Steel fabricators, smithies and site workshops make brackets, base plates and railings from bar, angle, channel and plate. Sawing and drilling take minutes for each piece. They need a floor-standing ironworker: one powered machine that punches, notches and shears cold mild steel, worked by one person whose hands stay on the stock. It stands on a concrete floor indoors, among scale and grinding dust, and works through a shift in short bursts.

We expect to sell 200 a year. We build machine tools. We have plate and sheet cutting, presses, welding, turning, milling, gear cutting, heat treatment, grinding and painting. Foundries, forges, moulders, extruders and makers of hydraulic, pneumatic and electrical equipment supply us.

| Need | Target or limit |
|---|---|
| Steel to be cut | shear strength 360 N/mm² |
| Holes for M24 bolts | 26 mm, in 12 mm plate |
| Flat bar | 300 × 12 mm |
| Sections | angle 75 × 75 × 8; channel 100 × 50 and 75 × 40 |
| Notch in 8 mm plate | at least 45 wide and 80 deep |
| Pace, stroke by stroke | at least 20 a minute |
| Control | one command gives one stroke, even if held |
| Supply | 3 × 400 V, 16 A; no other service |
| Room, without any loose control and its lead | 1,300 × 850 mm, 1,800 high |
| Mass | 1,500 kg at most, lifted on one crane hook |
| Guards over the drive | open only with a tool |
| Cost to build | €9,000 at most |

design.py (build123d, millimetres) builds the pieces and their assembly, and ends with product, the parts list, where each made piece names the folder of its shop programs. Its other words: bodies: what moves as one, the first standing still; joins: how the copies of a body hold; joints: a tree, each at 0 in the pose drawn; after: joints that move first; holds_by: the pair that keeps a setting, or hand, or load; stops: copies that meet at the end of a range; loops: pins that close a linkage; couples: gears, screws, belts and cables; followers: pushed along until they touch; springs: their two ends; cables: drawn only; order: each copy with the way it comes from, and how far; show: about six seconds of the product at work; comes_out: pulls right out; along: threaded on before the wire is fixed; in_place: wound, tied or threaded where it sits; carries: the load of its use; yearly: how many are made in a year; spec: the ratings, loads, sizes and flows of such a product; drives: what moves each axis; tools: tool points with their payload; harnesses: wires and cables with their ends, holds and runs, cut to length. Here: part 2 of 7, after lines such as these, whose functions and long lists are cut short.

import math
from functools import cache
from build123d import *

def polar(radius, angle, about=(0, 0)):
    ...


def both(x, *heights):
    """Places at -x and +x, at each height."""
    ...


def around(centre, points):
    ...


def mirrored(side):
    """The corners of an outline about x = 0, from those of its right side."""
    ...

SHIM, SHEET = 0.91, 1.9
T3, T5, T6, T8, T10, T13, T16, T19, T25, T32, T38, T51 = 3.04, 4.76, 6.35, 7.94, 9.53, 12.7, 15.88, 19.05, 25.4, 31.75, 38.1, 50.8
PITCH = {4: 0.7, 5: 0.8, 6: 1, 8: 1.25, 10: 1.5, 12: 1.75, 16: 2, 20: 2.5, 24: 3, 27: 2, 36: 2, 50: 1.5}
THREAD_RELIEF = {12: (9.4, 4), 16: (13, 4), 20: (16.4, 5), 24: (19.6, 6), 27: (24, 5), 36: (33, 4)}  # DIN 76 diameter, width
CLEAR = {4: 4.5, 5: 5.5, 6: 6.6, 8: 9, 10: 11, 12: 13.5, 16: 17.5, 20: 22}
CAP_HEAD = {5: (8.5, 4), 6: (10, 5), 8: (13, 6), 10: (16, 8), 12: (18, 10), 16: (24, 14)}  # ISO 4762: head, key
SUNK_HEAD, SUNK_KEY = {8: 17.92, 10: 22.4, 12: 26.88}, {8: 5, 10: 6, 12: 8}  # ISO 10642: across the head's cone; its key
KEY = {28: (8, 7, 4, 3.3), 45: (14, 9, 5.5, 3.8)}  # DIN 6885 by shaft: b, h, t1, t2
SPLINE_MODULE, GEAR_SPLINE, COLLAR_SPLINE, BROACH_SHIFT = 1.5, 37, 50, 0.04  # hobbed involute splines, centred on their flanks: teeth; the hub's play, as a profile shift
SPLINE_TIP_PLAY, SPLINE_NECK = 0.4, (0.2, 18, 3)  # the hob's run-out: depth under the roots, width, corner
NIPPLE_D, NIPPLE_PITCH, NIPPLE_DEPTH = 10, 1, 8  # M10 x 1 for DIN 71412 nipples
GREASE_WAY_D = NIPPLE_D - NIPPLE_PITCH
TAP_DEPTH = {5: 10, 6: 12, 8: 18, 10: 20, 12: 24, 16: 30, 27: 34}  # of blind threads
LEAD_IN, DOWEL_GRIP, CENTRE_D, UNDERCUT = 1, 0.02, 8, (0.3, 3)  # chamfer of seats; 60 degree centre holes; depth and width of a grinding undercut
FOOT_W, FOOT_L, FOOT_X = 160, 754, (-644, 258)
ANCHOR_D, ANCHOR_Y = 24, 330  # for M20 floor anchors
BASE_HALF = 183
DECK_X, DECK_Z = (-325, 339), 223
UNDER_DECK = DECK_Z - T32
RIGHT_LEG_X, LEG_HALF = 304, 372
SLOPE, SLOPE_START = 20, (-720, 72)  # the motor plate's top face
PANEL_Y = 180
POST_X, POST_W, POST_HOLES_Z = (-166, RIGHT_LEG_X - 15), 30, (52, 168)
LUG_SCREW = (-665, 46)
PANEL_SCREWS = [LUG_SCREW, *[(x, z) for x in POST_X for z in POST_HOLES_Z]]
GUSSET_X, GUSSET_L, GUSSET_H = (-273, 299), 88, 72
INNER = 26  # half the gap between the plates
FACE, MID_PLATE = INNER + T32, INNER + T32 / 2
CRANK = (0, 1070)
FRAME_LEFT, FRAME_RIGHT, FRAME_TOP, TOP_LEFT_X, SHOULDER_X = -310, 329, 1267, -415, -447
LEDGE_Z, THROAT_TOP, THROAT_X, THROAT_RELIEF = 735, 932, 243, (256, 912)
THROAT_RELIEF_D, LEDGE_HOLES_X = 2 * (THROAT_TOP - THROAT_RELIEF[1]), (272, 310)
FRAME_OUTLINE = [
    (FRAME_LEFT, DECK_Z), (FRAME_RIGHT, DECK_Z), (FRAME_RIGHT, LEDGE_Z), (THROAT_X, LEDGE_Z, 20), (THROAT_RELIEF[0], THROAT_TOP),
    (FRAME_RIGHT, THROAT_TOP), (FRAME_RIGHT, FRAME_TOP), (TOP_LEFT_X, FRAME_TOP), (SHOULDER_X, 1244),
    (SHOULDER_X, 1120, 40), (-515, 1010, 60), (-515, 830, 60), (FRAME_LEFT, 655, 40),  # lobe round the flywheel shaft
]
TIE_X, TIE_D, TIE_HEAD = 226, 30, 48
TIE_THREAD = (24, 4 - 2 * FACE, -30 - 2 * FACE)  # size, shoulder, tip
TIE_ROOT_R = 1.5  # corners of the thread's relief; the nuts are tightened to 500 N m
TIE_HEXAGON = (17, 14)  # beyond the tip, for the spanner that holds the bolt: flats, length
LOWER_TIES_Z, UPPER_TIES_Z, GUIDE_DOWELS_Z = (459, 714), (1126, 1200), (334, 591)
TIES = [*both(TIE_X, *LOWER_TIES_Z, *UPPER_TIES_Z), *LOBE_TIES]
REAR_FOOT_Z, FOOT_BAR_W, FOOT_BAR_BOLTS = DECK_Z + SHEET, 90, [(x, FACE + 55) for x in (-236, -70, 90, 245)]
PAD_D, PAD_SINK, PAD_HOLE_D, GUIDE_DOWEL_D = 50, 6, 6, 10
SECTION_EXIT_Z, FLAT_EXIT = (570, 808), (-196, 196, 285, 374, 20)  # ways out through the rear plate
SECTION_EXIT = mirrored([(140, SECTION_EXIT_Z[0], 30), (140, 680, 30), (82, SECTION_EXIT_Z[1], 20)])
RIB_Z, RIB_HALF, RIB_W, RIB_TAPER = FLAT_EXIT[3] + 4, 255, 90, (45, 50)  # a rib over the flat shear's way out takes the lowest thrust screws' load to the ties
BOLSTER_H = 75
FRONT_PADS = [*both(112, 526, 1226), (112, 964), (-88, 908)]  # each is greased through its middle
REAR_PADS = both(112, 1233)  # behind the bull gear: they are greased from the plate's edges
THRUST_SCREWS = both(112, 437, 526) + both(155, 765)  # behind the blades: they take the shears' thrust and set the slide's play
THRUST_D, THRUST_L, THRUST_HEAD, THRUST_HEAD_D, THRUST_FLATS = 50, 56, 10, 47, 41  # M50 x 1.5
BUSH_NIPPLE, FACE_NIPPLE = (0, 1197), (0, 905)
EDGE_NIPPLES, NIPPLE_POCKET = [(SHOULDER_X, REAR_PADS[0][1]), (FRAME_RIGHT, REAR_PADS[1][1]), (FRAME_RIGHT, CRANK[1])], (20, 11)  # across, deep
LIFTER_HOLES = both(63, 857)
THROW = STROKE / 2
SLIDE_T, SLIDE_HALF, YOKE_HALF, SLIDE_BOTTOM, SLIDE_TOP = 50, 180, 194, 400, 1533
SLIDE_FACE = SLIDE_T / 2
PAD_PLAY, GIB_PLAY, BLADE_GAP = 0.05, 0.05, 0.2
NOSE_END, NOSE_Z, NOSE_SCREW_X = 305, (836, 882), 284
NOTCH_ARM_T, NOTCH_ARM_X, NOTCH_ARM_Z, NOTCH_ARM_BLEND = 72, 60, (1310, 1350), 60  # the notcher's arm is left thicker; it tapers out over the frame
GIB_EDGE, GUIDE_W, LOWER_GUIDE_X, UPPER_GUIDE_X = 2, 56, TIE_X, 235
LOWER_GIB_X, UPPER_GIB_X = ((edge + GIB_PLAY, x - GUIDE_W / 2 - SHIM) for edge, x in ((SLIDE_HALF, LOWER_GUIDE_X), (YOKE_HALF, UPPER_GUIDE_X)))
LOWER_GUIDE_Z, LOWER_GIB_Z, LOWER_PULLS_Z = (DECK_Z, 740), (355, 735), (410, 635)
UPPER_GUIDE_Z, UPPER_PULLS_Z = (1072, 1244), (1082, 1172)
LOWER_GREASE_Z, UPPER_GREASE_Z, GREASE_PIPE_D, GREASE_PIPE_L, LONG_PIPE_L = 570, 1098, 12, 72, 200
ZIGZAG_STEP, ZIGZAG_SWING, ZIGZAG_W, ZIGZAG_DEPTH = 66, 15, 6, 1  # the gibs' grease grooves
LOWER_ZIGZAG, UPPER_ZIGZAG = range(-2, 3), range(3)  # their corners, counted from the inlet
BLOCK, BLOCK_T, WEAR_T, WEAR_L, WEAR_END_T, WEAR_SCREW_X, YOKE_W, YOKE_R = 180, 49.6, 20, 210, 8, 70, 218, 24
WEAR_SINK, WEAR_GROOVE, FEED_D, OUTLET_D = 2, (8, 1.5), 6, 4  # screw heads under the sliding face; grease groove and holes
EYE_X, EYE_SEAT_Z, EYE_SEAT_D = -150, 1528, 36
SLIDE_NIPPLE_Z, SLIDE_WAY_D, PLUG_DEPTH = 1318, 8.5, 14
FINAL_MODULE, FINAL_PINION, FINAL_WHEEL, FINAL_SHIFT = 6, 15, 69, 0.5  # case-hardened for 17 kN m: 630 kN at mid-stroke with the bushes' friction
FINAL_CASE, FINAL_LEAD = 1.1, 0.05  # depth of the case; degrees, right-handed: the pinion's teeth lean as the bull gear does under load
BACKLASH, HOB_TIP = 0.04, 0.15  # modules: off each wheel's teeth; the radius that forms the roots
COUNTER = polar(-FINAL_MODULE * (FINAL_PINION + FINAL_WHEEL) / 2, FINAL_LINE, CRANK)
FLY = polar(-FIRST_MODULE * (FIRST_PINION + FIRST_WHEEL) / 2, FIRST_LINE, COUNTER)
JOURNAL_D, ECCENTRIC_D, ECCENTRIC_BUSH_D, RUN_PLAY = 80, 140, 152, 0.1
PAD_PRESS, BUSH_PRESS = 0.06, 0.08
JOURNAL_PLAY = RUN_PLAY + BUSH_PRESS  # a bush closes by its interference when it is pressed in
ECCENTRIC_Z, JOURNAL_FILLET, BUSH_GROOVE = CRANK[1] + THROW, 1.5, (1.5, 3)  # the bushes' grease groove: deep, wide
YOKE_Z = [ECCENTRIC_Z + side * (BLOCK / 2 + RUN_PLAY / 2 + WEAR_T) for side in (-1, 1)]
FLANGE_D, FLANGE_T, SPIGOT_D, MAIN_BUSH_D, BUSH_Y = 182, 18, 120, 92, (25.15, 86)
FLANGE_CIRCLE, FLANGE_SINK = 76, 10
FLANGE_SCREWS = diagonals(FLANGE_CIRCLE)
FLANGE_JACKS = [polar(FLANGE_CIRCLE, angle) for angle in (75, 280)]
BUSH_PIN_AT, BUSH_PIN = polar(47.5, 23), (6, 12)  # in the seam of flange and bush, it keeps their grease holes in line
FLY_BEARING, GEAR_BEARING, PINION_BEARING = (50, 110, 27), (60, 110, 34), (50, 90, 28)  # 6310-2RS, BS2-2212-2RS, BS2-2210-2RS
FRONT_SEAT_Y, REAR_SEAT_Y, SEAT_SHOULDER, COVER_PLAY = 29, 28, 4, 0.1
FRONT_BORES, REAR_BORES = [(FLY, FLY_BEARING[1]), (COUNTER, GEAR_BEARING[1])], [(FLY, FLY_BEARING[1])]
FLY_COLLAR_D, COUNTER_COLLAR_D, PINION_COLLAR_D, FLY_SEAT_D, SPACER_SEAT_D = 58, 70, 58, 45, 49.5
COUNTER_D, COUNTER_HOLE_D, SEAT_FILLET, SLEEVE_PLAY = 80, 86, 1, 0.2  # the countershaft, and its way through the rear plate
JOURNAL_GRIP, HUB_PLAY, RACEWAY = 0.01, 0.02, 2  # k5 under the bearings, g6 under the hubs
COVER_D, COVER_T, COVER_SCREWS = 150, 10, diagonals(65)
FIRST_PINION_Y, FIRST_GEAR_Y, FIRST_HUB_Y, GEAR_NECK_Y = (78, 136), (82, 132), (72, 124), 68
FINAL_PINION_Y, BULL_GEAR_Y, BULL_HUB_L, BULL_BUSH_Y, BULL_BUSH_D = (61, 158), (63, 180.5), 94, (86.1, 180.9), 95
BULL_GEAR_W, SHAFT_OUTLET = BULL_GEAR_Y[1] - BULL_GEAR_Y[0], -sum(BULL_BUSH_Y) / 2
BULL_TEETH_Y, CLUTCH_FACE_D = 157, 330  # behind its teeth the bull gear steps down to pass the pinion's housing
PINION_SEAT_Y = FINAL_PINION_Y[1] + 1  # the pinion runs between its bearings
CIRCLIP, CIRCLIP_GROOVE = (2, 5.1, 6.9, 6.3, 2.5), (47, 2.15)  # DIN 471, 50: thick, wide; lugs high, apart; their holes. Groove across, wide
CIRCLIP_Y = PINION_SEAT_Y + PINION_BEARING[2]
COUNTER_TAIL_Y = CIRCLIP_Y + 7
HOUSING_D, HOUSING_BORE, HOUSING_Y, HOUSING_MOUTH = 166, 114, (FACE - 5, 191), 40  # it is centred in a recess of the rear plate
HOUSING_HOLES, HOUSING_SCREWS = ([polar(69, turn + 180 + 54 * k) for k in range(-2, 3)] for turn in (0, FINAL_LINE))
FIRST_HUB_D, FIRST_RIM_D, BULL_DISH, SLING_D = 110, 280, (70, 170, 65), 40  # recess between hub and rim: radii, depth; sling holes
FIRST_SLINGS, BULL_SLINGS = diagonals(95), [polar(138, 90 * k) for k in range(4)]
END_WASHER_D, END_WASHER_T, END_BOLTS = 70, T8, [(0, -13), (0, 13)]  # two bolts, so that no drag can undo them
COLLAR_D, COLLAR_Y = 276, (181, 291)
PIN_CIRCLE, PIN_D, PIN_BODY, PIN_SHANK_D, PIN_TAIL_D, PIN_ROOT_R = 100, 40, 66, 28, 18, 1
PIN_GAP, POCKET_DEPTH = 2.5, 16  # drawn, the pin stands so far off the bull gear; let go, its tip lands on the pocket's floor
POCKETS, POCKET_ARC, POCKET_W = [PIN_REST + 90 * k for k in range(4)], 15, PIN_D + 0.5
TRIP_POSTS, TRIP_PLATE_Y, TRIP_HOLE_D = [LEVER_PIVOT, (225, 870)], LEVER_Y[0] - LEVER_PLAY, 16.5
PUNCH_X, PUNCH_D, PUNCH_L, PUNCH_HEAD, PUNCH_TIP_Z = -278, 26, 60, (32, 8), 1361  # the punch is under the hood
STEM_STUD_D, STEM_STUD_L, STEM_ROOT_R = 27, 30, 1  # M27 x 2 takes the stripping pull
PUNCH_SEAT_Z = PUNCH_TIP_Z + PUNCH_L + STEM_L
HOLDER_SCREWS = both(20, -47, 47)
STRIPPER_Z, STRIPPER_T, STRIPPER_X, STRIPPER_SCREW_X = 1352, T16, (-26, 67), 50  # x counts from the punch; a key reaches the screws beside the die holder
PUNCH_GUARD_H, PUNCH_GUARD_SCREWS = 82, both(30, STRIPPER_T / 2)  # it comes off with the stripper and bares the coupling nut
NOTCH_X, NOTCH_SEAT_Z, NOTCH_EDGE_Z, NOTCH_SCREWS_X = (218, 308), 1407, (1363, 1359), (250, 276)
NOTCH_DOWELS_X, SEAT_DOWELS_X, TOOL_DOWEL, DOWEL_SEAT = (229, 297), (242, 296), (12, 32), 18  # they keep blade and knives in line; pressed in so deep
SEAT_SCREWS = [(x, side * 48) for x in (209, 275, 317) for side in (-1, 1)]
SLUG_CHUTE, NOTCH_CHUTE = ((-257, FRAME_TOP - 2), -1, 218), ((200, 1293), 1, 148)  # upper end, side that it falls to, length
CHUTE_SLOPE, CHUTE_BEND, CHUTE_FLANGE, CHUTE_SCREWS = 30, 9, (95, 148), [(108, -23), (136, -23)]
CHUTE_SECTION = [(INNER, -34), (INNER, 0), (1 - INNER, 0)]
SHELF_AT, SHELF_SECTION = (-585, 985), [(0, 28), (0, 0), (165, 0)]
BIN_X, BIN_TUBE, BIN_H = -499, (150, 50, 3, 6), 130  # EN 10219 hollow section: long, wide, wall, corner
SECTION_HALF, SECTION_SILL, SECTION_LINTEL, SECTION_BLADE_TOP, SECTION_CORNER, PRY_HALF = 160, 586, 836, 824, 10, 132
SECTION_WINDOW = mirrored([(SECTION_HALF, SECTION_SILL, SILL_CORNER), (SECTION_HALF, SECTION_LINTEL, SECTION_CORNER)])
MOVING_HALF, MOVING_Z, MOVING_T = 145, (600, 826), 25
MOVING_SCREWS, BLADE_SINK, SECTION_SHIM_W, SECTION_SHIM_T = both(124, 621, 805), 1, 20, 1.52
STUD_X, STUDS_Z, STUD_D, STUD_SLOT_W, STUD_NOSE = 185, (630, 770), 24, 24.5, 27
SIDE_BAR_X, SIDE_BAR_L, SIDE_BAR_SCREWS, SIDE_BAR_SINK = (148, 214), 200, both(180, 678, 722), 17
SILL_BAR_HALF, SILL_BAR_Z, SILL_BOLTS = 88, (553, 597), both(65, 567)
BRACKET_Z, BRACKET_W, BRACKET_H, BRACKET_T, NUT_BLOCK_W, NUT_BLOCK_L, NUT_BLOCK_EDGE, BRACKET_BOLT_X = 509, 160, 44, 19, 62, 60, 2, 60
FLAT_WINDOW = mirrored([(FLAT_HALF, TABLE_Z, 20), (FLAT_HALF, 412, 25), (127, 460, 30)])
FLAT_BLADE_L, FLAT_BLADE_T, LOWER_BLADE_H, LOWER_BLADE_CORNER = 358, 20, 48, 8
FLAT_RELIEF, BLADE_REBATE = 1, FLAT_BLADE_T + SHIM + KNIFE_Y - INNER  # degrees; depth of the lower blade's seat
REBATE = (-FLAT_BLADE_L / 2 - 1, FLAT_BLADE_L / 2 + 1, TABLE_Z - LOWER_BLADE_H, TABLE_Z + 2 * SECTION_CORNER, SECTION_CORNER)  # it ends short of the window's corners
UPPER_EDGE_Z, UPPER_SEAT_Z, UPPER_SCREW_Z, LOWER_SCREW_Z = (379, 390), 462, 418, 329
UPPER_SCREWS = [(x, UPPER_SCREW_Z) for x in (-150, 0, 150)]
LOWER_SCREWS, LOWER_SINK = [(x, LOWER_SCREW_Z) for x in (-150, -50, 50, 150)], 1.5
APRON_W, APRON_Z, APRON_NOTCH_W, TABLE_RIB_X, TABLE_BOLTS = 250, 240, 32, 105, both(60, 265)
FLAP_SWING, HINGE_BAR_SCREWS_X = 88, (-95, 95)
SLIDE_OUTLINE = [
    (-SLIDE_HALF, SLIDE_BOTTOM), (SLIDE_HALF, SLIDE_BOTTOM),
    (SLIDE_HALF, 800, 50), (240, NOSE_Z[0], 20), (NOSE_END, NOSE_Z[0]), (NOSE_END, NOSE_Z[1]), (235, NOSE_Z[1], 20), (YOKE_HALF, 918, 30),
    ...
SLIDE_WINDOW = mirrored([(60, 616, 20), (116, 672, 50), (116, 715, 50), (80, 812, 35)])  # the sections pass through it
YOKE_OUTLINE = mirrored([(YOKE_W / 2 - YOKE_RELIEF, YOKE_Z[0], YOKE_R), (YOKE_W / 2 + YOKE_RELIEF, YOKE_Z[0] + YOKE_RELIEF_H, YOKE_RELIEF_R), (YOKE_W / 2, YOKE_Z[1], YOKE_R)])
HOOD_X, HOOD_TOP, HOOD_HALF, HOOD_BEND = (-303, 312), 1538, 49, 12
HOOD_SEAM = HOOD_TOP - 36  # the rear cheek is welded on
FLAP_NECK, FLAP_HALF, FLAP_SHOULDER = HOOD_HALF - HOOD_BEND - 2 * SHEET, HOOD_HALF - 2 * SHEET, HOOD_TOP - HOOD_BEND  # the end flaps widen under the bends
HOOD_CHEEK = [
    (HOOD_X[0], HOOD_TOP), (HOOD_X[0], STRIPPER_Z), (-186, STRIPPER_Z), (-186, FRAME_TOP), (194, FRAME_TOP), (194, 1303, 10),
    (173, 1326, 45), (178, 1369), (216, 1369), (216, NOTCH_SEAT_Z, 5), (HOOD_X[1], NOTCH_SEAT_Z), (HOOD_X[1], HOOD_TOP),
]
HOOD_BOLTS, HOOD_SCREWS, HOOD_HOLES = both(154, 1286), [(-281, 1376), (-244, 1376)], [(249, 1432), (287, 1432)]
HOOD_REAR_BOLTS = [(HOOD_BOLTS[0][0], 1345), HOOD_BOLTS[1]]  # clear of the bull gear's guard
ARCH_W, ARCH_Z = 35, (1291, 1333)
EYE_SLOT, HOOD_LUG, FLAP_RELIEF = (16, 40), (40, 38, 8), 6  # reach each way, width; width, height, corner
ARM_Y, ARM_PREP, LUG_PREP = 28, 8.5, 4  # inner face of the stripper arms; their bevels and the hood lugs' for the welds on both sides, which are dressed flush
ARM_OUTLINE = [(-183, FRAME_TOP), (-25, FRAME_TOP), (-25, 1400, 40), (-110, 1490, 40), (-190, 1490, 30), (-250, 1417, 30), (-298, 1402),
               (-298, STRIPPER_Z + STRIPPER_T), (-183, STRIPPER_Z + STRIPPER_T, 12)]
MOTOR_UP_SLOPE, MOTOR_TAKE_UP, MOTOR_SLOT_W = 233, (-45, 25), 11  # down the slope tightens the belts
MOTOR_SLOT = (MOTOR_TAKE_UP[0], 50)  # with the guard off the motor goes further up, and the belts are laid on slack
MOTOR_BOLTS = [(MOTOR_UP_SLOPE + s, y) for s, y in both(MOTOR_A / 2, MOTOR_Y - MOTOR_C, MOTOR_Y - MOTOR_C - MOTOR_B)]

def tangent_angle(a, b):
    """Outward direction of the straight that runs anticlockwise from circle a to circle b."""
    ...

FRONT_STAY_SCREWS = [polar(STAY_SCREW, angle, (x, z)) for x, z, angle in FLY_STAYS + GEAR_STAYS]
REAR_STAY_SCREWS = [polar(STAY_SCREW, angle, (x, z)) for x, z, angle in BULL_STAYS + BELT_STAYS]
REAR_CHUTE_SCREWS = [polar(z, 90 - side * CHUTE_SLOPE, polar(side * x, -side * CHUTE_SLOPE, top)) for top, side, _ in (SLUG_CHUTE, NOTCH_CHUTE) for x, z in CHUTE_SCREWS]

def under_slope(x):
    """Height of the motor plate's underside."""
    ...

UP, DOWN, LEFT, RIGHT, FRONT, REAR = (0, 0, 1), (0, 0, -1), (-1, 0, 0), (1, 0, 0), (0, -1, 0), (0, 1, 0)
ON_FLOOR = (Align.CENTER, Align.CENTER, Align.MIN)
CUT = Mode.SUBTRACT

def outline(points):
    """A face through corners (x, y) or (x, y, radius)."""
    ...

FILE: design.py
def oblong(x0, x1, y0, y1, radius=None):
    return outline([(x, y, radius) if radius else (x, y) for x, y in ((x0, y0), (x1, y0), (x1, y1), (x0, y1))])


def octagon(half, y0, y1, dx, dy):
    """An oblong about x = 0 with its corners cut off."""
    return outline(mirrored([(half - dx, y0), (half, y0 + dy), (half, y1 - dy), (half - dx, y1)]))


def disc(diameter, at=(0, 0)):
    with BuildSketch() as sketch:
        with Locations(at):
            Circle(diameter / 2)
    return sketch.sketch


def wrap(circles, grow=0):
    """The face inside a band laid round circles (x, y, radius), which are listed anticlockwise."""
    leaves = [tangent_angle(a, b) for a, b in zip(circles, circles[1:] + circles[:1])]
    with BuildSketch() as sketch:
        with BuildLine():
            for k, (circle, following) in enumerate(zip(circles, circles[1:] + circles[:1])):
                arc = (leaves[k] - leaves[k - 1]) % 360
                ThreePointArc(*[polar(circle[2] + grow, leaves[k - 1] + arc * share, circle) for share in (0, 0.5, 1)])
                Line(polar(circle[2] + grow, leaves[k], circle), polar(following[2] + grow, leaves[k], following))
        make_face()
    return sketch.sketch


def slot(a, b, width):
    return wrap([(*a, width / 2), (*b, width / 2)])


def bent(points, thickness, radius):
    """Section of a bent sheet: one face runs through the points, the metal lies to their left."""
    ways = [math.degrees(math.atan2(b[1] - a[1], b[0] - a[0])) for a, b in zip(points, points[1:])]
    near, far = [points[0]], [polar(thickness, ways[0] + 90, points[0])]
    for point, before, after in zip(points[1:], ways, ways[1:]):
        turn = (after - before + 180) % 360 - 180
        near.append((*point, radius + thickness * (turn > 0)))
        far.append((*polar(thickness / math.cos(math.radians(turn / 2)), before + turn / 2 + 90, point), radius + thickness * (turn < 0)))
    return outline([*near, points[-1], polar(thickness, ways[-1] + 90, points[-1]), *reversed(far)])


def hexagon(flats):
    return outline([polar(flats / math.sqrt(3), 60 * k) for k in range(6)])


def gear_outline(module, teeth, shift=0):
    """Involute teeth of 20 degrees with hobbed roots, the first on +x."""
    pressure, pitch, corner = math.radians(20), module * teeth / 2, HOB_TIP * module
    base, tip, root = pitch * math.cos(pressure), pitch + module * (1 + shift), pitch - module * (1.25 - shift)
    at_pitch, sunk = (math.pi / 2 + 2 * shift * math.tan(pressure) - BACKLASH) / teeth, pitch - root - corner

    def on_root(slope):
        rolled = sunk / math.tan(slope)
        across, out = rolled + corner * math.cos(slope), root + corner * (1 - math.sin(slope))
        return math.hypot(across, out), at_pitch + (sunk * math.tan(pressure) + corner / math.cos(pressure) + rolled) / pitch - math.atan(across / out)

    def on_involute(radius):
        roll = math.acos(base / radius)
        return radius, at_pitch + math.tan(pressure) - pressure - math.tan(roll) + roll

    start = on_root(pressure)[0]
    flank = [on_root(math.radians(slope)) for slope in (90, 60, 42, 30)] + [on_involute(start + (tip - start) * k / 4) for k in range(5)]
    foot, land = math.degrees(flank[0][1]), math.degrees(flank[-1][1])
    edges = []
    for middle in (360 * k / teeth for k in range(teeth)):
        edges += [Edge.make_spline([Vector(polar(r, middle + side * math.degrees(half))) for r, half in flank]) for side in (-1, 1)]
        edges.append(Edge.make_three_point_arc(*[polar(tip, middle + side * land) for side in (-1, 0, 1)]))
        edges.append(Edge.make_three_point_arc(*[polar(root, middle + angle) for angle in (foot, 180 / teeth, 360 / teeth - foot)]))
    return Face(Wire(edges))


def spline_diameters(teeth):
    """The shaft's neck, the hub's bore and the shaft's tips."""
    return SPLINE_MODULE * (teeth - 2.5) - 2 * SPLINE_NECK[0], SPLINE_MODULE * (teeth - 2), SPLINE_MODULE * (teeth + 2) - SPLINE_TIP_PLAY


def hub_spline(teeth):
    return gear_outline(SPLINE_MODULE, teeth, BROACH_SHIFT)


def layer(face, z0, z1, mode=Mode.ADD, plane=Plane.XY):
    """Extrudes a face from z0 to z1 above a plane."""
    extrude(face.moved(plane.offset(z0).location), amount=z1 - z0, dir=plane.z_dir, mode=mode)


def turned(profile, mode=Mode.ADD, at=Location()):
    """Revolves a profile of (radius, z) or (radius, z, fillet) about z."""
    revolve(outline(profile).moved(at * Plane.XZ.location), Axis.Z.located(at), mode=mode)


def ring(bore, outside, z0, z1, edge=0.5):
    """A turned ring with broken edges."""
    a, b = bore / 2, outside / 2
    turned([(a + edge, z0), (b - edge, z0), (b, z0 + edge), (b, z1 - edge), (b - edge, z1), (a + edge, z1), (a, z1 - edge), (a, z0 + edge)])


def at_level(points, z):
    return [(x, y, z) for x, y in points]


def drill(mouths, way, diameter, depth):
    with Locations(*[Plane(mouth, z_dir=way) for mouth in mouths]):
        Cylinder(diameter / 2, depth, align=ON_FLOOR, mode=CUT)


def holes(points, diameter, z0, z1):
    drill(at_level(points, z0), UP, diameter, z1 - z0)


def tap(mouths, way, size):
    """Blind threads, with the tap drill three pitches deeper."""
    drill(mouths, way, size, TAP_DEPTH[size])
    drill(mouths, way, round(size - PITCH[size], 1), TAP_DEPTH[size] + 3 * PITCH[size])


def cone(mouths, way, diameter, end, depth):
    with Locations(*[Plane(mouth, z_dir=way) for mouth in mouths]):
        Cone(diameter / 2, end / 2, depth, align=ON_FLOOR, mode=CUT)


def lead_in(mouths, way, diameter):
    cone(mouths, way, diameter + 2 * LEAD_IN, diameter - 2 * LEAD_IN, 2 * LEAD_IN)


def centre_hole(mouth, way):
    cone([mouth], way, CENTRE_D, 0.1, (CENTRE_D - 0.1) / 2 * math.sqrt(3))


def grease_way(mouths, way, depth):
    drill(mouths, way, NIPPLE_D, NIPPLE_DEPTH)
    drill(mouths, way, GREASE_WAY_D, depth)


def grease_groove(diameter, middle):
    """A ring groove in a bush's bore or outside."""
    depth, width = BUSH_GROOVE
    turned([(diameter / 2 + r * depth, middle + z * width / 2) for r, z in ((-1, -1), (1, -1), (1, 1), (-1, 1))], CUT)


def countersink(mouths, way, size, sink, depth):
    """Holes for ISO 10642 screws whose heads lie sink under the face."""
    across = SUNK_HEAD[size] + 2 * sink
    drill(mouths, way, CLEAR[size], depth)
    cone(mouths, way, across, size, (across - size) / 2)


def counterbore(mouths, way, size, sink, depth):
    """Holes for ISO 4762 screws."""
    drill(mouths, way, CLEAR[size], depth)
    drill(mouths, way, CAP_HEAD[size][0] + 2, sink)


def shaft_keyway(diameter, z0, z1):
    width, _, depth, _ = KEY[diameter]
    layer(slot((0, z0), (0, z1), width), diameter / 2 - depth, diameter, CUT, Plane.YZ)


def hub_keyway(diameter, z0, z1):
    width, _, _, depth = KEY[diameter]
    layer(oblong(0, diameter / 2 + depth, -width / 2, width / 2), z0, z1, CUT)


def splined_end(teeth, shoulder, tip):
    """Profile of a spline's blank, from its rounded neck at a shoulder to the axis at its chamfered tip."""
    (_, width, corner), way = SPLINE_NECK, math.copysign(1, tip - shoulder)
    (neck, _, crest), start = (diameter / 2 for diameter in spline_diameters(teeth)), shoulder + way * width
    return [(neck, shoulder, corner), (neck, start, corner), (crest, start), (crest, tip - way * LEAD_IN), (crest - LEAD_IN, tip), (0, tip)]


def shaft_spline(teeth, z0, z1):
    with BuildSketch() as gaps:
        Circle(SPLINE_MODULE * teeth)
        add(gear_outline(SPLINE_MODULE, teeth), mode=CUT)
    layer(gaps.sketch, z0, z1, CUT)


def threaded_end(size, shoulder, tip, *corner):
    """Profile of a screw thread from its relief at a shoulder, whose corners may have a radius, to the axis at its chamfered tip."""
    (neck, width), way, edge = THREAD_RELIEF[size], math.copysign(1, tip - shoulder), 0.8 * PITCH[size]
    start = shoulder + way * width
    return [(neck / 2, shoulder, *corner), (neck / 2, start, *corner), (size / 2, start), (size / 2, tip - way * edge), (size / 2 - edge, tip), (0, tip)]


def undercut(radius, shoulder, way):
    """Run-out for the grinding wheel on the seat that leaves a shoulder this way."""
    depth, width = UNDERCUT
    turned([(radius - depth, shoulder), (radius + 1, shoulder), (radius + 1, shoulder + way * width), (radius - depth, shoulder + way * width)], CUT)


def spanner_flats(flats, z0, z1):
    for side in (-1, 1):
        layer(oblong(side * flats / 2, side * flats, -flats, flats), z0, z1, CUT)


def hex_head(flats, z0, z1):
    """A hexagon with chamfered corners; it comes first in its piece."""
    edge = 0.06 * flats
    layer(hexagon(flats), z0, z1)
    turned([(0, z0), (0.49 * flats, z0), (0.6 * flats, z0 + edge), (0.6 * flats, z1 - edge), (0.49 * flats, z1), (0, z1)], Mode.INTERSECT)


def shank(size, length):
    turned([(0, 0), (size / 2, 0), (size / 2, 0.6 - length), (size / 2 - 0.6, -length), (0, -length)])


# ======== Base

@cache
def make_foot():
    with BuildPart() as foot:
        Box(FOOT_W, FOOT_L, T25, align=ON_FLOOR)
        holes([(0, -ANCHOR_Y), (0, ANCHOR_Y)], ANCHOR_D, 0, T25)
    return foot.part


def make_deck():
    with BuildPart() as deck:
        layer(oblong(*DECK_X, -BASE_HALF, BASE_HALF), 0, T32)
        holes(FOOT_BAR_BOLTS, 16, 0, T32)  # M16
    return deck.part


def make_right_leg():
    height = UNDER_DECK - T25
    with BuildPart() as leg:
        layer(outline(mirrored([(LEG_HALF, 0), (LEG_HALF, 5), (PANEL_Y, height)])), 0, T25)
    return leg.part


def make_left_leg():
    x = SLOPE_START[0]
    with BuildPart() as leg:
        layer(outline([(0, 0), (T25, 0), (T25, under_slope(x + T25) - T25), (0, under_slope(x) - T25)]), -BASE_HALF, BASE_HALF)
    return leg.part


def make_motor_plate():
    length = (DECK_X[0] - SLOPE_START[0]) / math.cos(math.radians(SLOPE))
    bevel = T16 * math.tan(math.radians(SLOPE))
    with BuildPart() as plate:
        layer(outline([(-bevel, 0), (length, 0), (length - bevel, -T16), (-bevel, -T16)]), -BASE_HALF, BASE_HALF, plane=Plane.XZ)
        for x, y in MOTOR_BOLTS:  # IEC 112M feet; the slots tension the belts
            layer(slot(*[(x + shift, y) for shift in MOTOR_SLOT], MOTOR_SLOT_W), -T16, 0, CUT)
    return plate.part


def base_opening(gap):
    """The room between feet, legs, motor plate and deck."""
    left, right = SLOPE_START[0] + T25 + gap, RIGHT_LEG_X - gap
    knee = left + (UNDER_DECK - under_slope(left)) / math.tan(math.radians(SLOPE))
    return outline([(left, T25 + gap), (right, T25 + gap), (right, UNDER_DECK - gap), (knee, UNDER_DECK - gap), (left, under_slope(left) - gap)])


def make_base_web():
    with BuildPart() as web:
        layer(base_opening(0), 0, T13)
    return web.part


@cache
def make_base_panel():
    with BuildPart() as panel:
        layer(base_opening(1), 0, SHEET)
        holes(PANEL_SCREWS, 7, 0, SHEET)
    return panel.part


@cache
def make_panel_post():
    with BuildPart() as post:
        layer(oblong(-POST_W / 2, POST_W / 2, POST_HOLES_Z[0] - POST_W / 2, UNDER_DECK), 0, T10)
        holes([(0, z) for z in POST_HOLES_Z], 6, 0, T10)
    return post.part


@cache
def make_panel_lug():
    with BuildPart() as lug:
        layer(oblong(SLOPE_START[0] + T25 - LUG_SCREW[0], POST_W / 2, T25 - LUG_SCREW[1], POST_W / 2), 0, T10)
        holes([(0, 0)], 6, 0, T10)
    return lug.part


@cache
def make_gusset():
    with BuildPart() as gusset:
        layer(outline([(0, 0), (GUSSET_L, 0), (GUSSET_L, 6), (6, GUSSET_H), (0, GUSSET_H)]), -T13 / 2, T13 / 2)
    return gusset.part


# ======== Frame

def tool_seat_taps(inside):
    """Mouths of the M10 threads in a frame plate's top edge; inside is the level of its inner face."""
    return [(x, FRAME_TOP, abs(y - INNER - inside)) for x, y in around((PUNCH_X, 0), HOLDER_SCREWS) + SEAT_SCREWS if y > 0]


def frame_blank(outside, inward, bores, depth, pads):
    """What both frame plates share; outside is the level of the outer face, inward the way into the plate, depth that of the bearings' bores."""
    inside = T32 - outside
    layer(outline(FRAME_OUTLINE), 0, T32)
    holes([THROAT_RELIEF], THROAT_RELIEF_D, 0, T32)
    for centre, diameter, deep in ((CRANK, SPIGOT_D, T32), *[(*bore, depth) for bore in bores]):
        drill([(*centre, outside)], inward, diameter, deep)
        lead_in([(*centre, outside)], inward, diameter)
    holes(TIES, TIE_D, 0, T32)
    lead_in(at_level(TIES, T32), DOWN, TIE_D)
    holes(around(CRANK, FLANGE_SCREWS), 12, 0, T32)
    tap(at_level(around(FLY, COVER_SCREWS), outside), inward, 8)
    drill(at_level(pads, inside), -Vector(inward), PAD_D, PAD_SINK)
    tap([(x, LEDGE_Z, T32 / 2) for x in LEDGE_HOLES_X], FRONT, 12)
    tap(tool_seat_taps(inside), FRONT, 10)


def make_front_plate():
    with BuildPart() as plate:
        frame_blank(T32, DOWN, FRONT_BORES, FACE - FRONT_SEAT_Y, FRONT_PADS)
        for centre, diameter in FRONT_BORES:
            holes([centre], diameter - 2 * SEAT_SHOULDER, 0, T32)
        tap(at_level(around(COUNTER, COVER_SCREWS), T32), DOWN, 8)
        grease_way(at_level([*FRONT_PADS, FACE_NIPPLE], T32), DOWN, T32)
        grease_way([(*BUSH_NIPPLE, T32)], DOWN, T32 / 2 + FEED_D)
        drill([(0, FRAME_TOP, T32 / 2)], FRONT, SLIDE_WAY_D, FRAME_TOP - CRANK[1])  # grease way to the main bush, plugged at the top
        drill([(0, FRAME_TOP, T32 / 2)], FRONT, 10, PLUG_DEPTH)
        drill([(x, FRAME_TOP, T32 / 2) for x in SEAT_DOWELS_X], FRONT, TOOL_DOWEL[0] - DOWEL_GRIP, DOWEL_SEAT + 2)
        layer(outline(SECTION_WINDOW), 0, T32, CUT)
        layer(outline(FLAT_WINDOW), 0, T32, CUT)
        layer(oblong(*REBATE), 0, BLADE_REBATE, CUT)
        holes(LOWER_SCREWS, CLEAR[12], 0, T32)
        holes(both(TIE_X, *GUIDE_DOWELS_Z), GUIDE_DOWEL_D - DOWEL_GRIP, 0, T32)
        holes(both(STUD_X, *STUDS_Z), 20, 0, T32)
        holes(SIDE_BAR_SCREWS + SILL_BOLTS, 16, 0, T32)
        holes(both(BRACKET_BOLT_X, BRACKET_Z) + TABLE_BOLTS, 12, 0, T32)
        tap(at_level(FRONT_STAY_SCREWS, T32), DOWN, 10)
        tap(at_level(LIFTER_HOLES, T32), DOWN, 8)
    return plate.part


def edge_ways():
    """Mouth, direction and length of the grease ways from the rear plate's edges to its pads and its main bush."""
    return [((x, z, T32 / 2), LEFT if x > 0 else RIGHT, abs(x - end)) for (x, z), (end, _) in zip(EDGE_NIPPLES, [*REAR_PADS, CRANK])]


def make_rear_plate():
    with BuildPart() as plate:
        frame_blank(0, UP, REAR_BORES, T32, REAR_PADS)
        layer(oblong(FRAME_LEFT, FRAME_RIGHT, DECK_Z, REAR_FOOT_Z), 0, T32, CUT)
        holes([COUNTER], COUNTER_HOLE_D, 0, T32)
        holes([COUNTER], HOUSING_D, 0, FACE - HOUSING_Y[0])
        holes(around(COUNTER, HOUSING_SCREWS), 12, 0, T32)
        holes(THRUST_SCREWS, THRUST_D, 0, T32)
        holes(REAR_PADS, GREASE_WAY_D, T32 / 2 - FEED_D, T32)
        for mouth, way, reach in edge_ways():
            drill([mouth], way, *NIPPLE_POCKET)
            grease_way([Vector(mouth) + Vector(way) * NIPPLE_POCKET[1]], way, PLUG_DEPTH)
            drill([mouth], way, FEED_D, reach)
        layer(outline(SECTION_EXIT), 0, T32, CUT)
        layer(oblong(*FLAT_EXIT), 0, T32, CUT)
        holes(TRIP_POSTS, 20, 0, T32)
        holes(REAR_CHUTE_SCREWS, CLEAR[6], 0, T32)
        tap(at_level(REAR_STAY_SCREWS, 0), UP, 10)
    return plate.part


def make_foot_bar():  # the rear plate unbolts from the deck to free the slide
    with BuildPart() as bar:
        layer(oblong(FRAME_LEFT, FRAME_RIGHT, FACE, FACE + FOOT_BAR_W), 0, T25)
        holes(FOOT_BAR_BOLTS, CLEAR[16], 0, T25)
    return bar.part


def make_foot_shim():  # chosen to fill the gap once the rear plate hangs on its tie bolts
    with BuildPart() as shim:
        layer(oblong(FRAME_LEFT, FRAME_RIGHT, INNER, FACE + FOOT_BAR_W), 0, SHEET)
        holes(FOOT_BAR_BOLTS, CLEAR[16], 0, SHEET)
    return shim.part


def make_thrust_rib():
    with BuildPart() as rib:
        layer(outline(mirrored([(RIB_HALF, 0), (RIB_HALF, RIB_W - RIB_TAPER[1]), (RIB_HALF - RIB_TAPER[0], RIB_W)])), 0, T19)
        tap([(x, RIB_W, T19 / 2) for x in HINGE_BAR_SCREWS_X], FRONT, 6)
    return rib.part


def make_sill_bolster():  # backs the front plate under the lower flat blade, from one guide block to the other
    with BuildPart() as bolster:
        Box(2 * LOWER_GUIDE_X - GUIDE_W, BOLSTER_H, T38, align=(Align.CENTER, Align.MIN, Align.MIN))
    return bolster.part


@cache
def make_tie_bolt():
    head, fit, shoulder = TIE_HEAD / 2, (TIE_D - 0.04) / 2, TIE_THREAD[1]
    tip, (flats, length) = TIE_THREAD[2], TIE_HEXAGON
    with BuildPart() as bolt:
        turned([(0, 10), (head - 2, 10), (head, 8), (head, 0), (fit, 0, 0.8), (fit, shoulder + 3), (fit - 1, shoulder), *threaded_end(*TIE_THREAD, TIE_ROOT_R)])
        layer(hexagon(flats), tip - length, tip)
    return bolt.part


@cache
def make_frame_spacer():
    with BuildPart() as spacer:
        ring(TIE_D + 0.5, 50, -INNER, INNER)
    return spacer.part


def guide_block(middle, span, ties, pulls, grease, dowels=()):
    """A spacer between the frame plates that backs a gib: cap screws pull the gib onto its shim."""
    with BuildPart() as block:
        layer(oblong(-GUIDE_W / 2, GUIDE_W / 2, 0, span[1] - span[0]), -INNER, INNER)
        holes([(TIE_X - middle, z - span[0]) for z in ties], TIE_D, -INNER, INNER)
        lead_in([(TIE_X - middle, z - span[0], INNER) for z in ties], DOWN, TIE_D)
        if dowels:
            holes([(TIE_X - middle, z - span[0]) for z in dowels], GUIDE_DOWEL_D + DOWEL_GRIP, -INNER, INNER)
        drill([(GUIDE_W / 2, z - span[0], 0) for z in pulls], LEFT, CLEAR[8], GUIDE_W)
        drill([(GUIDE_W / 2, grease - span[0], ZIGZAG_SWING)], LEFT, CLEAR[GREASE_PIPE_D], GUIDE_W)
    return block.part


@cache
def make_lower_guide_block():  # welded to deck and front plate, it carries the shears' load past the corners of both windows
    return guide_block(LOWER_GUIDE_X, LOWER_GUIDE_Z, LOWER_TIES_Z, LOWER_PULLS_Z, LOWER_GREASE_Z, GUIDE_DOWELS_Z)


@cache
def make_upper_guide_block():
    return guide_block(UPPER_GUIDE_X, UPPER_GUIDE_Z, UPPER_TIES_Z, UPPER_PULLS_Z, UPPER_GREASE_Z)


def gib_zigzag(inlet, turns):
    """Corners of the groove that spreads the grease from its inlet."""
    return [(inlet + k * ZIGZAG_STEP, -ZIGZAG_SWING if k % 2 else ZIGZAG_SWING) for k in turns]


def gib(faces, span, pulls, grease, turns):
    """A bronze strip whose face x = 0 guides the slide's ground edge."""
    back, length, inlet = faces[1] - faces[0], span[1] - span[0], grease - span[0]
    zigzag = gib_zigzag(inlet, turns)
    with BuildPart() as strip:
        layer(outline([(0, GIB_EDGE), (GIB_EDGE, 0), (back, 0), (back, length), (GIB_EDGE, length), (0, length - GIB_EDGE)]), -SLIDE_FACE, SLIDE_FACE)
        drill([(0, z - span[0], 0) for z in pulls], RIGHT, 8, back)
        for start, end in zip(zigzag, zigzag[1:]):
            layer(slot(start, end, ZIGZAG_W), 0, ZIGZAG_DEPTH, CUT, Plane.YZ)
        grease_way([(back, inlet, ZIGZAG_SWING)], LEFT, back)
    return strip.part


@cache
def make_lower_gib():
    return gib(LOWER_GIB_X, LOWER_GIB_Z, LOWER_PULLS_Z, LOWER_GREASE_Z, LOWER_ZIGZAG)


@cache
def make_upper_gib():
    return gib(UPPER_GIB_X, UPPER_GUIDE_Z, UPPER_PULLS_Z, UPPER_GREASE_Z, UPPER_ZIGZAG)


def gib_shim(span, pulls, grease):
    """Passes the side thrust of punch and notcher from the gib into its guide block; a thicker one takes up wear."""
    with BuildPart() as shim:
        layer(oblong(0, span[1] - span[0], -SLIDE_FACE, SLIDE_FACE), 0, SHIM)
        holes([(z - span[0], 0) for z in pulls], CLEAR[8], 0, SHIM)
        holes([(grease - span[0], ZIGZAG_SWING)], CLEAR[GREASE_PIPE_D], 0, SHIM)
    return shim.part


@cache
def make_lower_gib_shim():
    return gib_shim(LOWER_GIB_Z, LOWER_PULLS_Z, LOWER_GREASE_Z)


@cache
def make_upper_gib_shim():
    return gib_shim(UPPER_GUIDE_Z, UPPER_PULLS_Z, UPPER_GREASE_Z)

@cache
def make_wear_pad():
    with BuildPart() as pad:
        ring(PAD_HOLE_D, PAD_D + PAD_PRESS, -(INNER - SLIDE_FACE - PAD_PLAY), PAD_SINK)
    return pad.part


@cache
def make_thrust_screw():  # z = 0 bears on the slide
    body, head, neck = THRUST_D / 2, THRUST_HEAD_D / 2, THRUST_L - THRUST_HEAD
    with BuildPart() as screw:
        turned([(0, 0), (head, 0), (body, body - head), (body, neck + head - body), (head, neck), (head, THRUST_L - 0.5), (head - 0.5, THRUST_L), (0, THRUST_L)])
        spanner_flats(THRUST_FLATS, neck, THRUST_L)
        grease_way([(0, 0, THRUST_L)], DOWN, THRUST_L)
    return screw.part


def chute(side, length):
    """A strip between the frame plates. Its flange is screwed to the rear one, so that it comes off to shim the gib behind it."""
    with BuildPart() as strip:
        layer(oblong(0, side * length, CHUTE_SECTION[-1][0], INNER - T6 - CHUTE_BEND), -T6, 0)
        layer(bent(CHUTE_SECTION, T6, CHUTE_BEND), *sorted(side * x for x in CHUTE_FLANGE), plane=Plane.YZ)
        drill([(side * x, INNER, z) for x, z in CHUTE_SCREWS], FRONT, 6, T6)
    return strip.part


def make_slug_chute():
    return chute(*SLUG_CHUTE[1:])


def make_notch_chute():
    return chute(*NOTCH_CHUTE[1:])


def make_slug_shelf():  # its lip keeps the bin from walking off
    with BuildPart() as shelf:
        layer(bent(SHELF_SECTION, T5, T5), 1 - INNER, INNER, plane=Plane.XZ)
    return shelf.part


def make_slug_bin():  # keeps the slugs off the motor
    length, width, wall, corner = BIN_TUBE
    with BuildPart() as tube:
        with BuildSketch():
            RectangleRounded(length, width, corner)
            offset(amount=-wall, mode=CUT)
        extrude(amount=BIN_H)
    return tube.part


def make_slug_bin_floor():
    length, width, _, corner = BIN_TUBE
    with BuildPart() as floor:
        with BuildSketch():
            RectangleRounded(length, width, corner)
        extrude(amount=T3)
    return floor.part


@cache
def make_stripper_arm():
    with BuildPart() as arm:
        layer(outline(ARM_OUTLINE), 0, T19)
        chamfer(arm.edges().filter_by(Axis.X).group_by(Axis.Y)[0], ARM_PREP)
        holes([HOOD_BOLTS[0], HOOD_REAR_BOLTS[0]], 12, 0, T19)
        holes(HOOD_SCREWS, 6, 0, T19)
        tap([(PUNCH_X + STRIPPER_SCREW_X, STRIPPER_Z + STRIPPER_T, T19 / 2)], REAR, 8)
    return arm.part


@cache
def make_hood_lug():
    width, height, corner = HOOD_LUG
    with BuildPart() as lug:
        layer(outline([*both(width / 2, 0), (width / 2, height, corner), (-width / 2, height, corner)]), 0, T10)
        chamfer(lug.edges().filter_by(Axis.X).group_by(Axis.Y)[0], LUG_PREP)
        holes([(0, HOOD_BOLTS[1][1] - FRAME_TOP)], 12, 0, T10)
    return lug.part


def hood_holes(bolts):
    for points, diameter in ((bolts, CLEAR[12]), (HOOD_SCREWS, CLEAR[6]), (HOOD_HOLES, 8)):
        drill([(x, -HOOD_HALF, z) for x, z in points], REAR, diameter, 2 * HOOD_HALF)


def make_hood():
    arch_centre = ARCH_Z[1] - ARCH_W / 2
    with BuildPart() as hood:
        layer(bent([(HOOD_HALF, HOOD_SEAM), (HOOD_HALF, HOOD_TOP), (-HOOD_HALF, HOOD_TOP), (-HOOD_HALF, FRAME_TOP)], SHEET, HOOD_BEND), *HOOD_X, plane=Plane.YZ)
        layer(outline(HOOD_CHEEK), -HOOD_HALF, HOOD_HALF, Mode.INTERSECT, Plane.XZ)
        for x in HOOD_X:  # bend reliefs
            layer(oblong(x - FLAP_RELIEF, x + FLAP_RELIEF, -FLAP_NECK - SHEET, FLAP_NECK + SHEET), HOOD_TOP - SHEET, HOOD_TOP, CUT)
        ends = [(HOOD_X[1], NOTCH_SEAT_Z), (HOOD_X[1], HOOD_TOP), (HOOD_X[0], HOOD_TOP), (HOOD_X[0], STRIPPER_Z + PUNCH_GUARD_H + 2)]
        layer(bent(ends, SHEET, SHEET), -FLAP_NECK, FLAP_NECK, plane=Plane.XZ)  # end flaps
        for x, foot in ((HOOD_X[0], ends[-1][1]), (HOOD_X[1] - SHEET, ends[0][1])):
            layer(oblong(-FLAP_HALF, FLAP_HALF, foot, FLAP_SHOULDER), x, x + SHEET, plane=Plane.YZ)
        layer(oblong(-ARCH_W / 2, ARCH_W / 2, ARCH_Z[0], arch_centre), 0, HOOD_HALF, CUT, Plane.XZ)
        drill([(0, 0, arch_centre)], FRONT, ARCH_W, HOOD_HALF)
        hood_holes(HOOD_BOLTS)
        layer(slot(*around((EYE_X, 0), both(EYE_SLOT[0], 0)), EYE_SLOT[1]), HOOD_TOP - SHEET, HOOD_TOP, CUT)  # the eye rides with the slide
    return hood.part


def make_hood_back():
    with BuildPart() as back:
        layer(outline([(x, min(z, HOOD_SEAM), *radius) for x, z, *radius in HOOD_CHEEK]), 0, SHEET, plane=Plane.XZ)
        hood_holes(HOOD_REAR_BOLTS)
    return back.part


# ======== Slide and eccentric

def arm_taper(side, start):
    """Section of what is milled off one face of the slide, from a height up to the notcher's arm."""
    (foot, top), thick, free = NOTCH_ARM_Z, NOTCH_ARM_T / 2, 2 * NOTCH_ARM_T
    return [(z, side * y, *radius) for z, y, *radius in ((start, SLIDE_FACE), (foot, SLIDE_FACE, NOTCH_ARM_BLEND), (2 * top - foot, 2 * thick - SLIDE_FACE), (2 * top - foot, free), (start, free))]


def make_slide():
    with BuildPart() as slide:
        layer(outline(SLIDE_OUTLINE), -NOTCH_ARM_T / 2, NOTCH_ARM_T / 2)
        for side in (-1, 1):
            layer(oblong(FRAME_LEFT, NOTCH_ARM_X, 0, HOOD_TOP), *sorted((side * SLIDE_FACE, side * NOTCH_ARM_T)), CUT)
            layer(outline(arm_taper(side, 0)), NOTCH_ARM_X, FRAME_RIGHT, CUT, Plane.YZ)
        layer(outline(YOKE_OUTLINE), -SLIDE_FACE, SLIDE_FACE, CUT)
        layer(oblong(-MOVING_HALF, MOVING_HALF, *MOVING_Z, SECTION_CORNER), SLIDE_FACE - MOVING_T, SLIDE_FACE, CUT)
        layer(outline(SLIDE_WINDOW), -SLIDE_FACE, SLIDE_FACE, CUT)
        layer(oblong(-SLIDE_HALF, SLIDE_HALF, SLIDE_BOTTOM, UPPER_SEAT_Z), SLIDE_FACE - FLAT_BLADE_T, SLIDE_FACE, CUT)
        holes(MOVING_SCREWS + UPPER_SCREWS, 12, -SLIDE_FACE, SLIDE_FACE)
        tap(at_level(both(WEAR_SCREW_X, YOKE_Z[1]), 0), REAR, 8)
        tap(at_level(both(WEAR_SCREW_X, YOKE_Z[0]), 0), FRONT, 8)
        drill([(EYE_X, SLIDE_TOP, 0)], FRONT, EYE_SEAT_D, SLIDE_TOP - EYE_SEAT_Z)
        tap([(EYE_X, EYE_SEAT_Z, 0)], FRONT, 16)
        tap([(PUNCH_X, PUNCH_SEAT_Z, 0)], REAR, STEM_STUD_D)
        tap([(x, NOTCH_SEAT_Z, 0) for x in NOTCH_SCREWS_X], REAR, 12)
        drill([(x, NOTCH_SEAT_Z, 0) for x in NOTCH_DOWELS_X], REAR, TOOL_DOWEL[0] - DOWEL_GRIP, DOWEL_SEAT + 2)
        drill([(NOSE_SCREW_X, NOSE_Z[0], 0)], REAR, 20, NOSE_Z[1] - NOSE_Z[0])
        grease_way([(0, SLIDE_NIPPLE_Z, SLIDE_FACE)], DOWN, SLIDE_FACE + SLIDE_WAY_D)
        drill([(0, SLIDE_TOP, 0)], FRONT, SLIDE_WAY_D, SLIDE_TOP - ECCENTRIC_Z)  # grease way to the drive block, plugged at the top
        drill([(0, SLIDE_TOP, 0)], FRONT, 10, PLUG_DEPTH)
    return slide.part


@cache
def make_wear_plate():
    width, depth = WEAR_GROOVE
    with BuildPart() as plate:
        side = [(YOKE_W / 2 - YOKE_R, 0), (WEAR_L / 2, WEAR_T - WEAR_END_T), (WEAR_L / 2, WEAR_T)]  # bevelled clear of the yoke's corners
        layer(outline(mirrored(side)), -BLOCK_T / 2, BLOCK_T / 2, plane=Plane.XZ)
        countersink(at_level(both(WEAR_SCREW_X, 0), WEAR_T), DOWN, 8, WEAR_SINK, WEAR_T)
        holes([(0, 0)], FEED_D, 0, WEAR_T)
        layer(slot(*both(THROW + width / 2, 0), width), WEAR_T - depth, WEAR_T, CUT)  # grease groove
    return plate.part


def make_drive_block():
    with BuildPart() as block:
        layer(octagon(BLOCK / 2, -BLOCK / 2, BLOCK / 2, 3, 3), -BLOCK_T / 2, BLOCK_T / 2)
        holes([(0, 0)], ECCENTRIC_BUSH_D, -BLOCK_T / 2, BLOCK_T / 2)
        lead_in([(0, 0, -BLOCK_T / 2)], UP, ECCENTRIC_BUSH_D)
        drill([(0, BLOCK / 2, 0)], FRONT, FEED_D, BLOCK)  # grease way
    return block.part


def make_eccentric_bush():  # the grease runs round its outside and enters at the sides, so that no groove crosses the loaded face
    with BuildPart() as bush:
        ring(ECCENTRIC_D, ECCENTRIC_BUSH_D + BUSH_PRESS, -BLOCK_T / 2, BLOCK_T / 2)
        grease_groove(ECCENTRIC_BUSH_D, 0)
        drill([(BLOCK / 2, 0, 0)], LEFT, FEED_D, BLOCK)
    return bush.part


def shaft_end(z, way):
    """Centre hole and the two threads for the end washer."""
    centre_hole((0, 0, z), way)
    tap(at_level(END_BOLTS, z), way, 10)


def make_eccentric_shaft():
    journal, nose, tail = (JOURNAL_D - JOURNAL_PLAY) / 2, BUSH_Y[1], 1 - COLLAR_Y[1]
    cheek = journal + JOURNAL_FILLET + 0.2
    with BuildPart() as shaft:
        turned([(0, nose), (journal - 1.5, nose), (journal, nose - 1.5), (journal, SLIDE_FACE, JOURNAL_FILLET), (cheek, SLIDE_FACE), (cheek, -SLIDE_FACE),
                (journal, -SLIDE_FACE, JOURNAL_FILLET), (journal, -COLLAR_Y[0]), *splined_end(COLLAR_SPLINE, -COLLAR_Y[0], tail)])
        layer(disc(ECCENTRIC_D - JOURNAL_PLAY, (0, THROW)), -SLIDE_FACE, SLIDE_FACE)
        shaft_spline(COLLAR_SPLINE, tail, -COLLAR_Y[0] - SPLINE_NECK[1] / 2)
        shaft_end(tail, UP)
        centre_hole((0, THROW, nose), DOWN)  # turning centre of the eccentric
        grease_way([(0, 0, nose)], DOWN, nose - SHAFT_OUTLET + OUTLET_D)  # to the bull gear's bush
        drill([(0, 0, SHAFT_OUTLET)], RIGHT, OUTLET_D, JOURNAL_D / 2)
    return shaft.part


@cache
def make_bearing_flange():
    bore, spigot, rim = MAIN_BUSH_D / 2, (SPIGOT_D - 0.03) / 2, FLANGE_D / 2
    with BuildPart() as flange:
        turned([(bore, -T32), (spigot - 1.5, -T32), (spigot, 1.5 - T32), (spigot, 0, 0.8), (rim - 0.5, 0), (rim, 0.5), (rim, FLANGE_T - 2), (rim - 2, FLANGE_T), (bore + 1, FLANGE_T), (bore, FLANGE_T - 1)])
        counterbore(at_level(FLANGE_SCREWS, FLANGE_T), DOWN, 12, FLANGE_SINK, FLANGE_T)
        holes(FLANGE_JACKS, 8, 0, FLANGE_T)  # M8, to draw it out
        drill([(*BUSH_PIN_AT, FLANGE_T)], DOWN, *BUSH_PIN)
        drill([(0, 0, -T32 / 2)], REAR, FEED_D, SPIGOT_D)  # grease way
    return flange.part


@cache
def make_main_bush():
    length, inlet, pin_floor = (y - BUSH_Y[0] for y in (BUSH_Y[1], MID_PLATE, FACE + FLANGE_T - BUSH_PIN[1]))
    with BuildPart() as bush:
        ring(JOURNAL_D, MAIN_BUSH_D + BUSH_PRESS, 0, length, 1)
        holes([BUSH_PIN_AT], BUSH_PIN[0], pin_floor, length)
        grease_groove(JOURNAL_D, inlet)
        drill([(0, 0, inlet)], REAR, OUTLET_D, MAIN_BUSH_D)
    return bush.part


# ======== Gear train

def make_bull_gear_bush():  # its ends leave the gear 0.2 of float between main bush and collar
    length = BULL_BUSH_Y[1] - BULL_BUSH_Y[0]
    with BuildPart() as bush:
        ring(JOURNAL_D, BULL_BUSH_D + BUSH_PRESS, 0, length, 1)
        grease_groove(JOURNAL_D, length / 2)
    return bush.part


def bull_dish():
    """Section of what is turned out of the bull gear's front: over the hub, and the recess between hub and rim."""
    (hub, rim, depth), face = BULL_DISH, BULL_GEAR_W
    return [(0, face), (0, BULL_HUB_L), (hub, BULL_HUB_L), (hub + 3, face - depth, 6), (rim - 3, face - depth, 6), (rim, face)]


def bull_step():
    """Section of what is turned off behind the bull gear's teeth."""
    boss, back = CLUTCH_FACE_D / 2, BULL_GEAR_Y[1] - BULL_TEETH_Y
    return [(boss, 0), (boss, back, 2), (CLUTCH_FACE_D, back), (CLUTCH_FACE_D, 0)]


def hub_bore(diameter, length):
    holes([(0, 0)], diameter, 0, length)
    lead_in([(0, 0, 0)], UP, diameter)
    lead_in([(0, 0, length)], DOWN, diameter)


def make_bull_gear():  # z = 0 is the clutch face
    with BuildPart() as gear:
        layer(gear_outline(FINAL_MODULE, FINAL_WHEEL, -FINAL_SHIFT), 0, BULL_GEAR_W)
        turned(bull_dish(), CUT)
        turned(bull_step(), CUT)
        hub_bore(BULL_BUSH_D, BULL_HUB_L)
        holes(BULL_SLINGS, SLING_D, 0, BULL_GEAR_W)
        with BuildSketch():
            for angle in POCKETS:  # the clutch pin has time to drop fully into an arc before the arc's end takes it along
                arc = [polar(PIN_CIRCLE, angle + POCKET_ARC * share) for share in (0, 0.5, 1)]
                SlotArc(Edge.make_three_point_arc(*arc), POCKET_W)
        extrude(amount=POCKET_DEPTH, mode=CUT)
    return gear.part


def make_countershaft():
    stub, seat = ((bearing[0] + JOURNAL_GRIP) / 2 for bearing in (PINION_BEARING, GEAR_BEARING))
    body, collar, (face, back) = COUNTER_D / 2, PINION_COLLAR_D / 2, (-y for y in FINAL_PINION_Y)
    tail, neck, end = -COUNTER_TAIL_Y, GEAR_NECK_Y, FIRST_HUB_Y[1] - 1
    with BuildPart() as shaft:
        turned([(0, tail), (stub - LEAD_IN, tail), (stub, tail + LEAD_IN), (stub, -PINION_SEAT_Y, SEAT_FILLET), (collar, -PINION_SEAT_Y), (collar, back), (body, back),
                (body, 0), (COUNTER_COLLAR_D / 2, FRONT_SEAT_Y), (seat, FRONT_SEAT_Y, SEAT_FILLET), (seat, neck - LEAD_IN / 2), (seat - LEAD_IN / 2, neck),
                *splined_end(GEAR_SPLINE, neck, end)])
        twist = FINAL_LEAD * (face - back) / (FINAL_MODULE * FINAL_PINION / 2)
        add(Solid.extrude_linear_with_rotation(gear_outline(FINAL_MODULE, FINAL_PINION, FINAL_SHIFT).face(), (0, 0, 0), (0, 0, face - back), twist).moved(Pos(0, 0, back)))
        shaft_spline(GEAR_SPLINE, neck + SPLINE_NECK[1] / 2, end)
        shaft_end(end, DOWN)
        centre_hole((0, 0, tail), UP)
        layer(disc(COUNTER_D) - disc(CIRCLIP_GROOVE[0]), -CIRCLIP_Y - CIRCLIP_GROOVE[1], -CIRCLIP_Y, CUT)
    return shaft.part
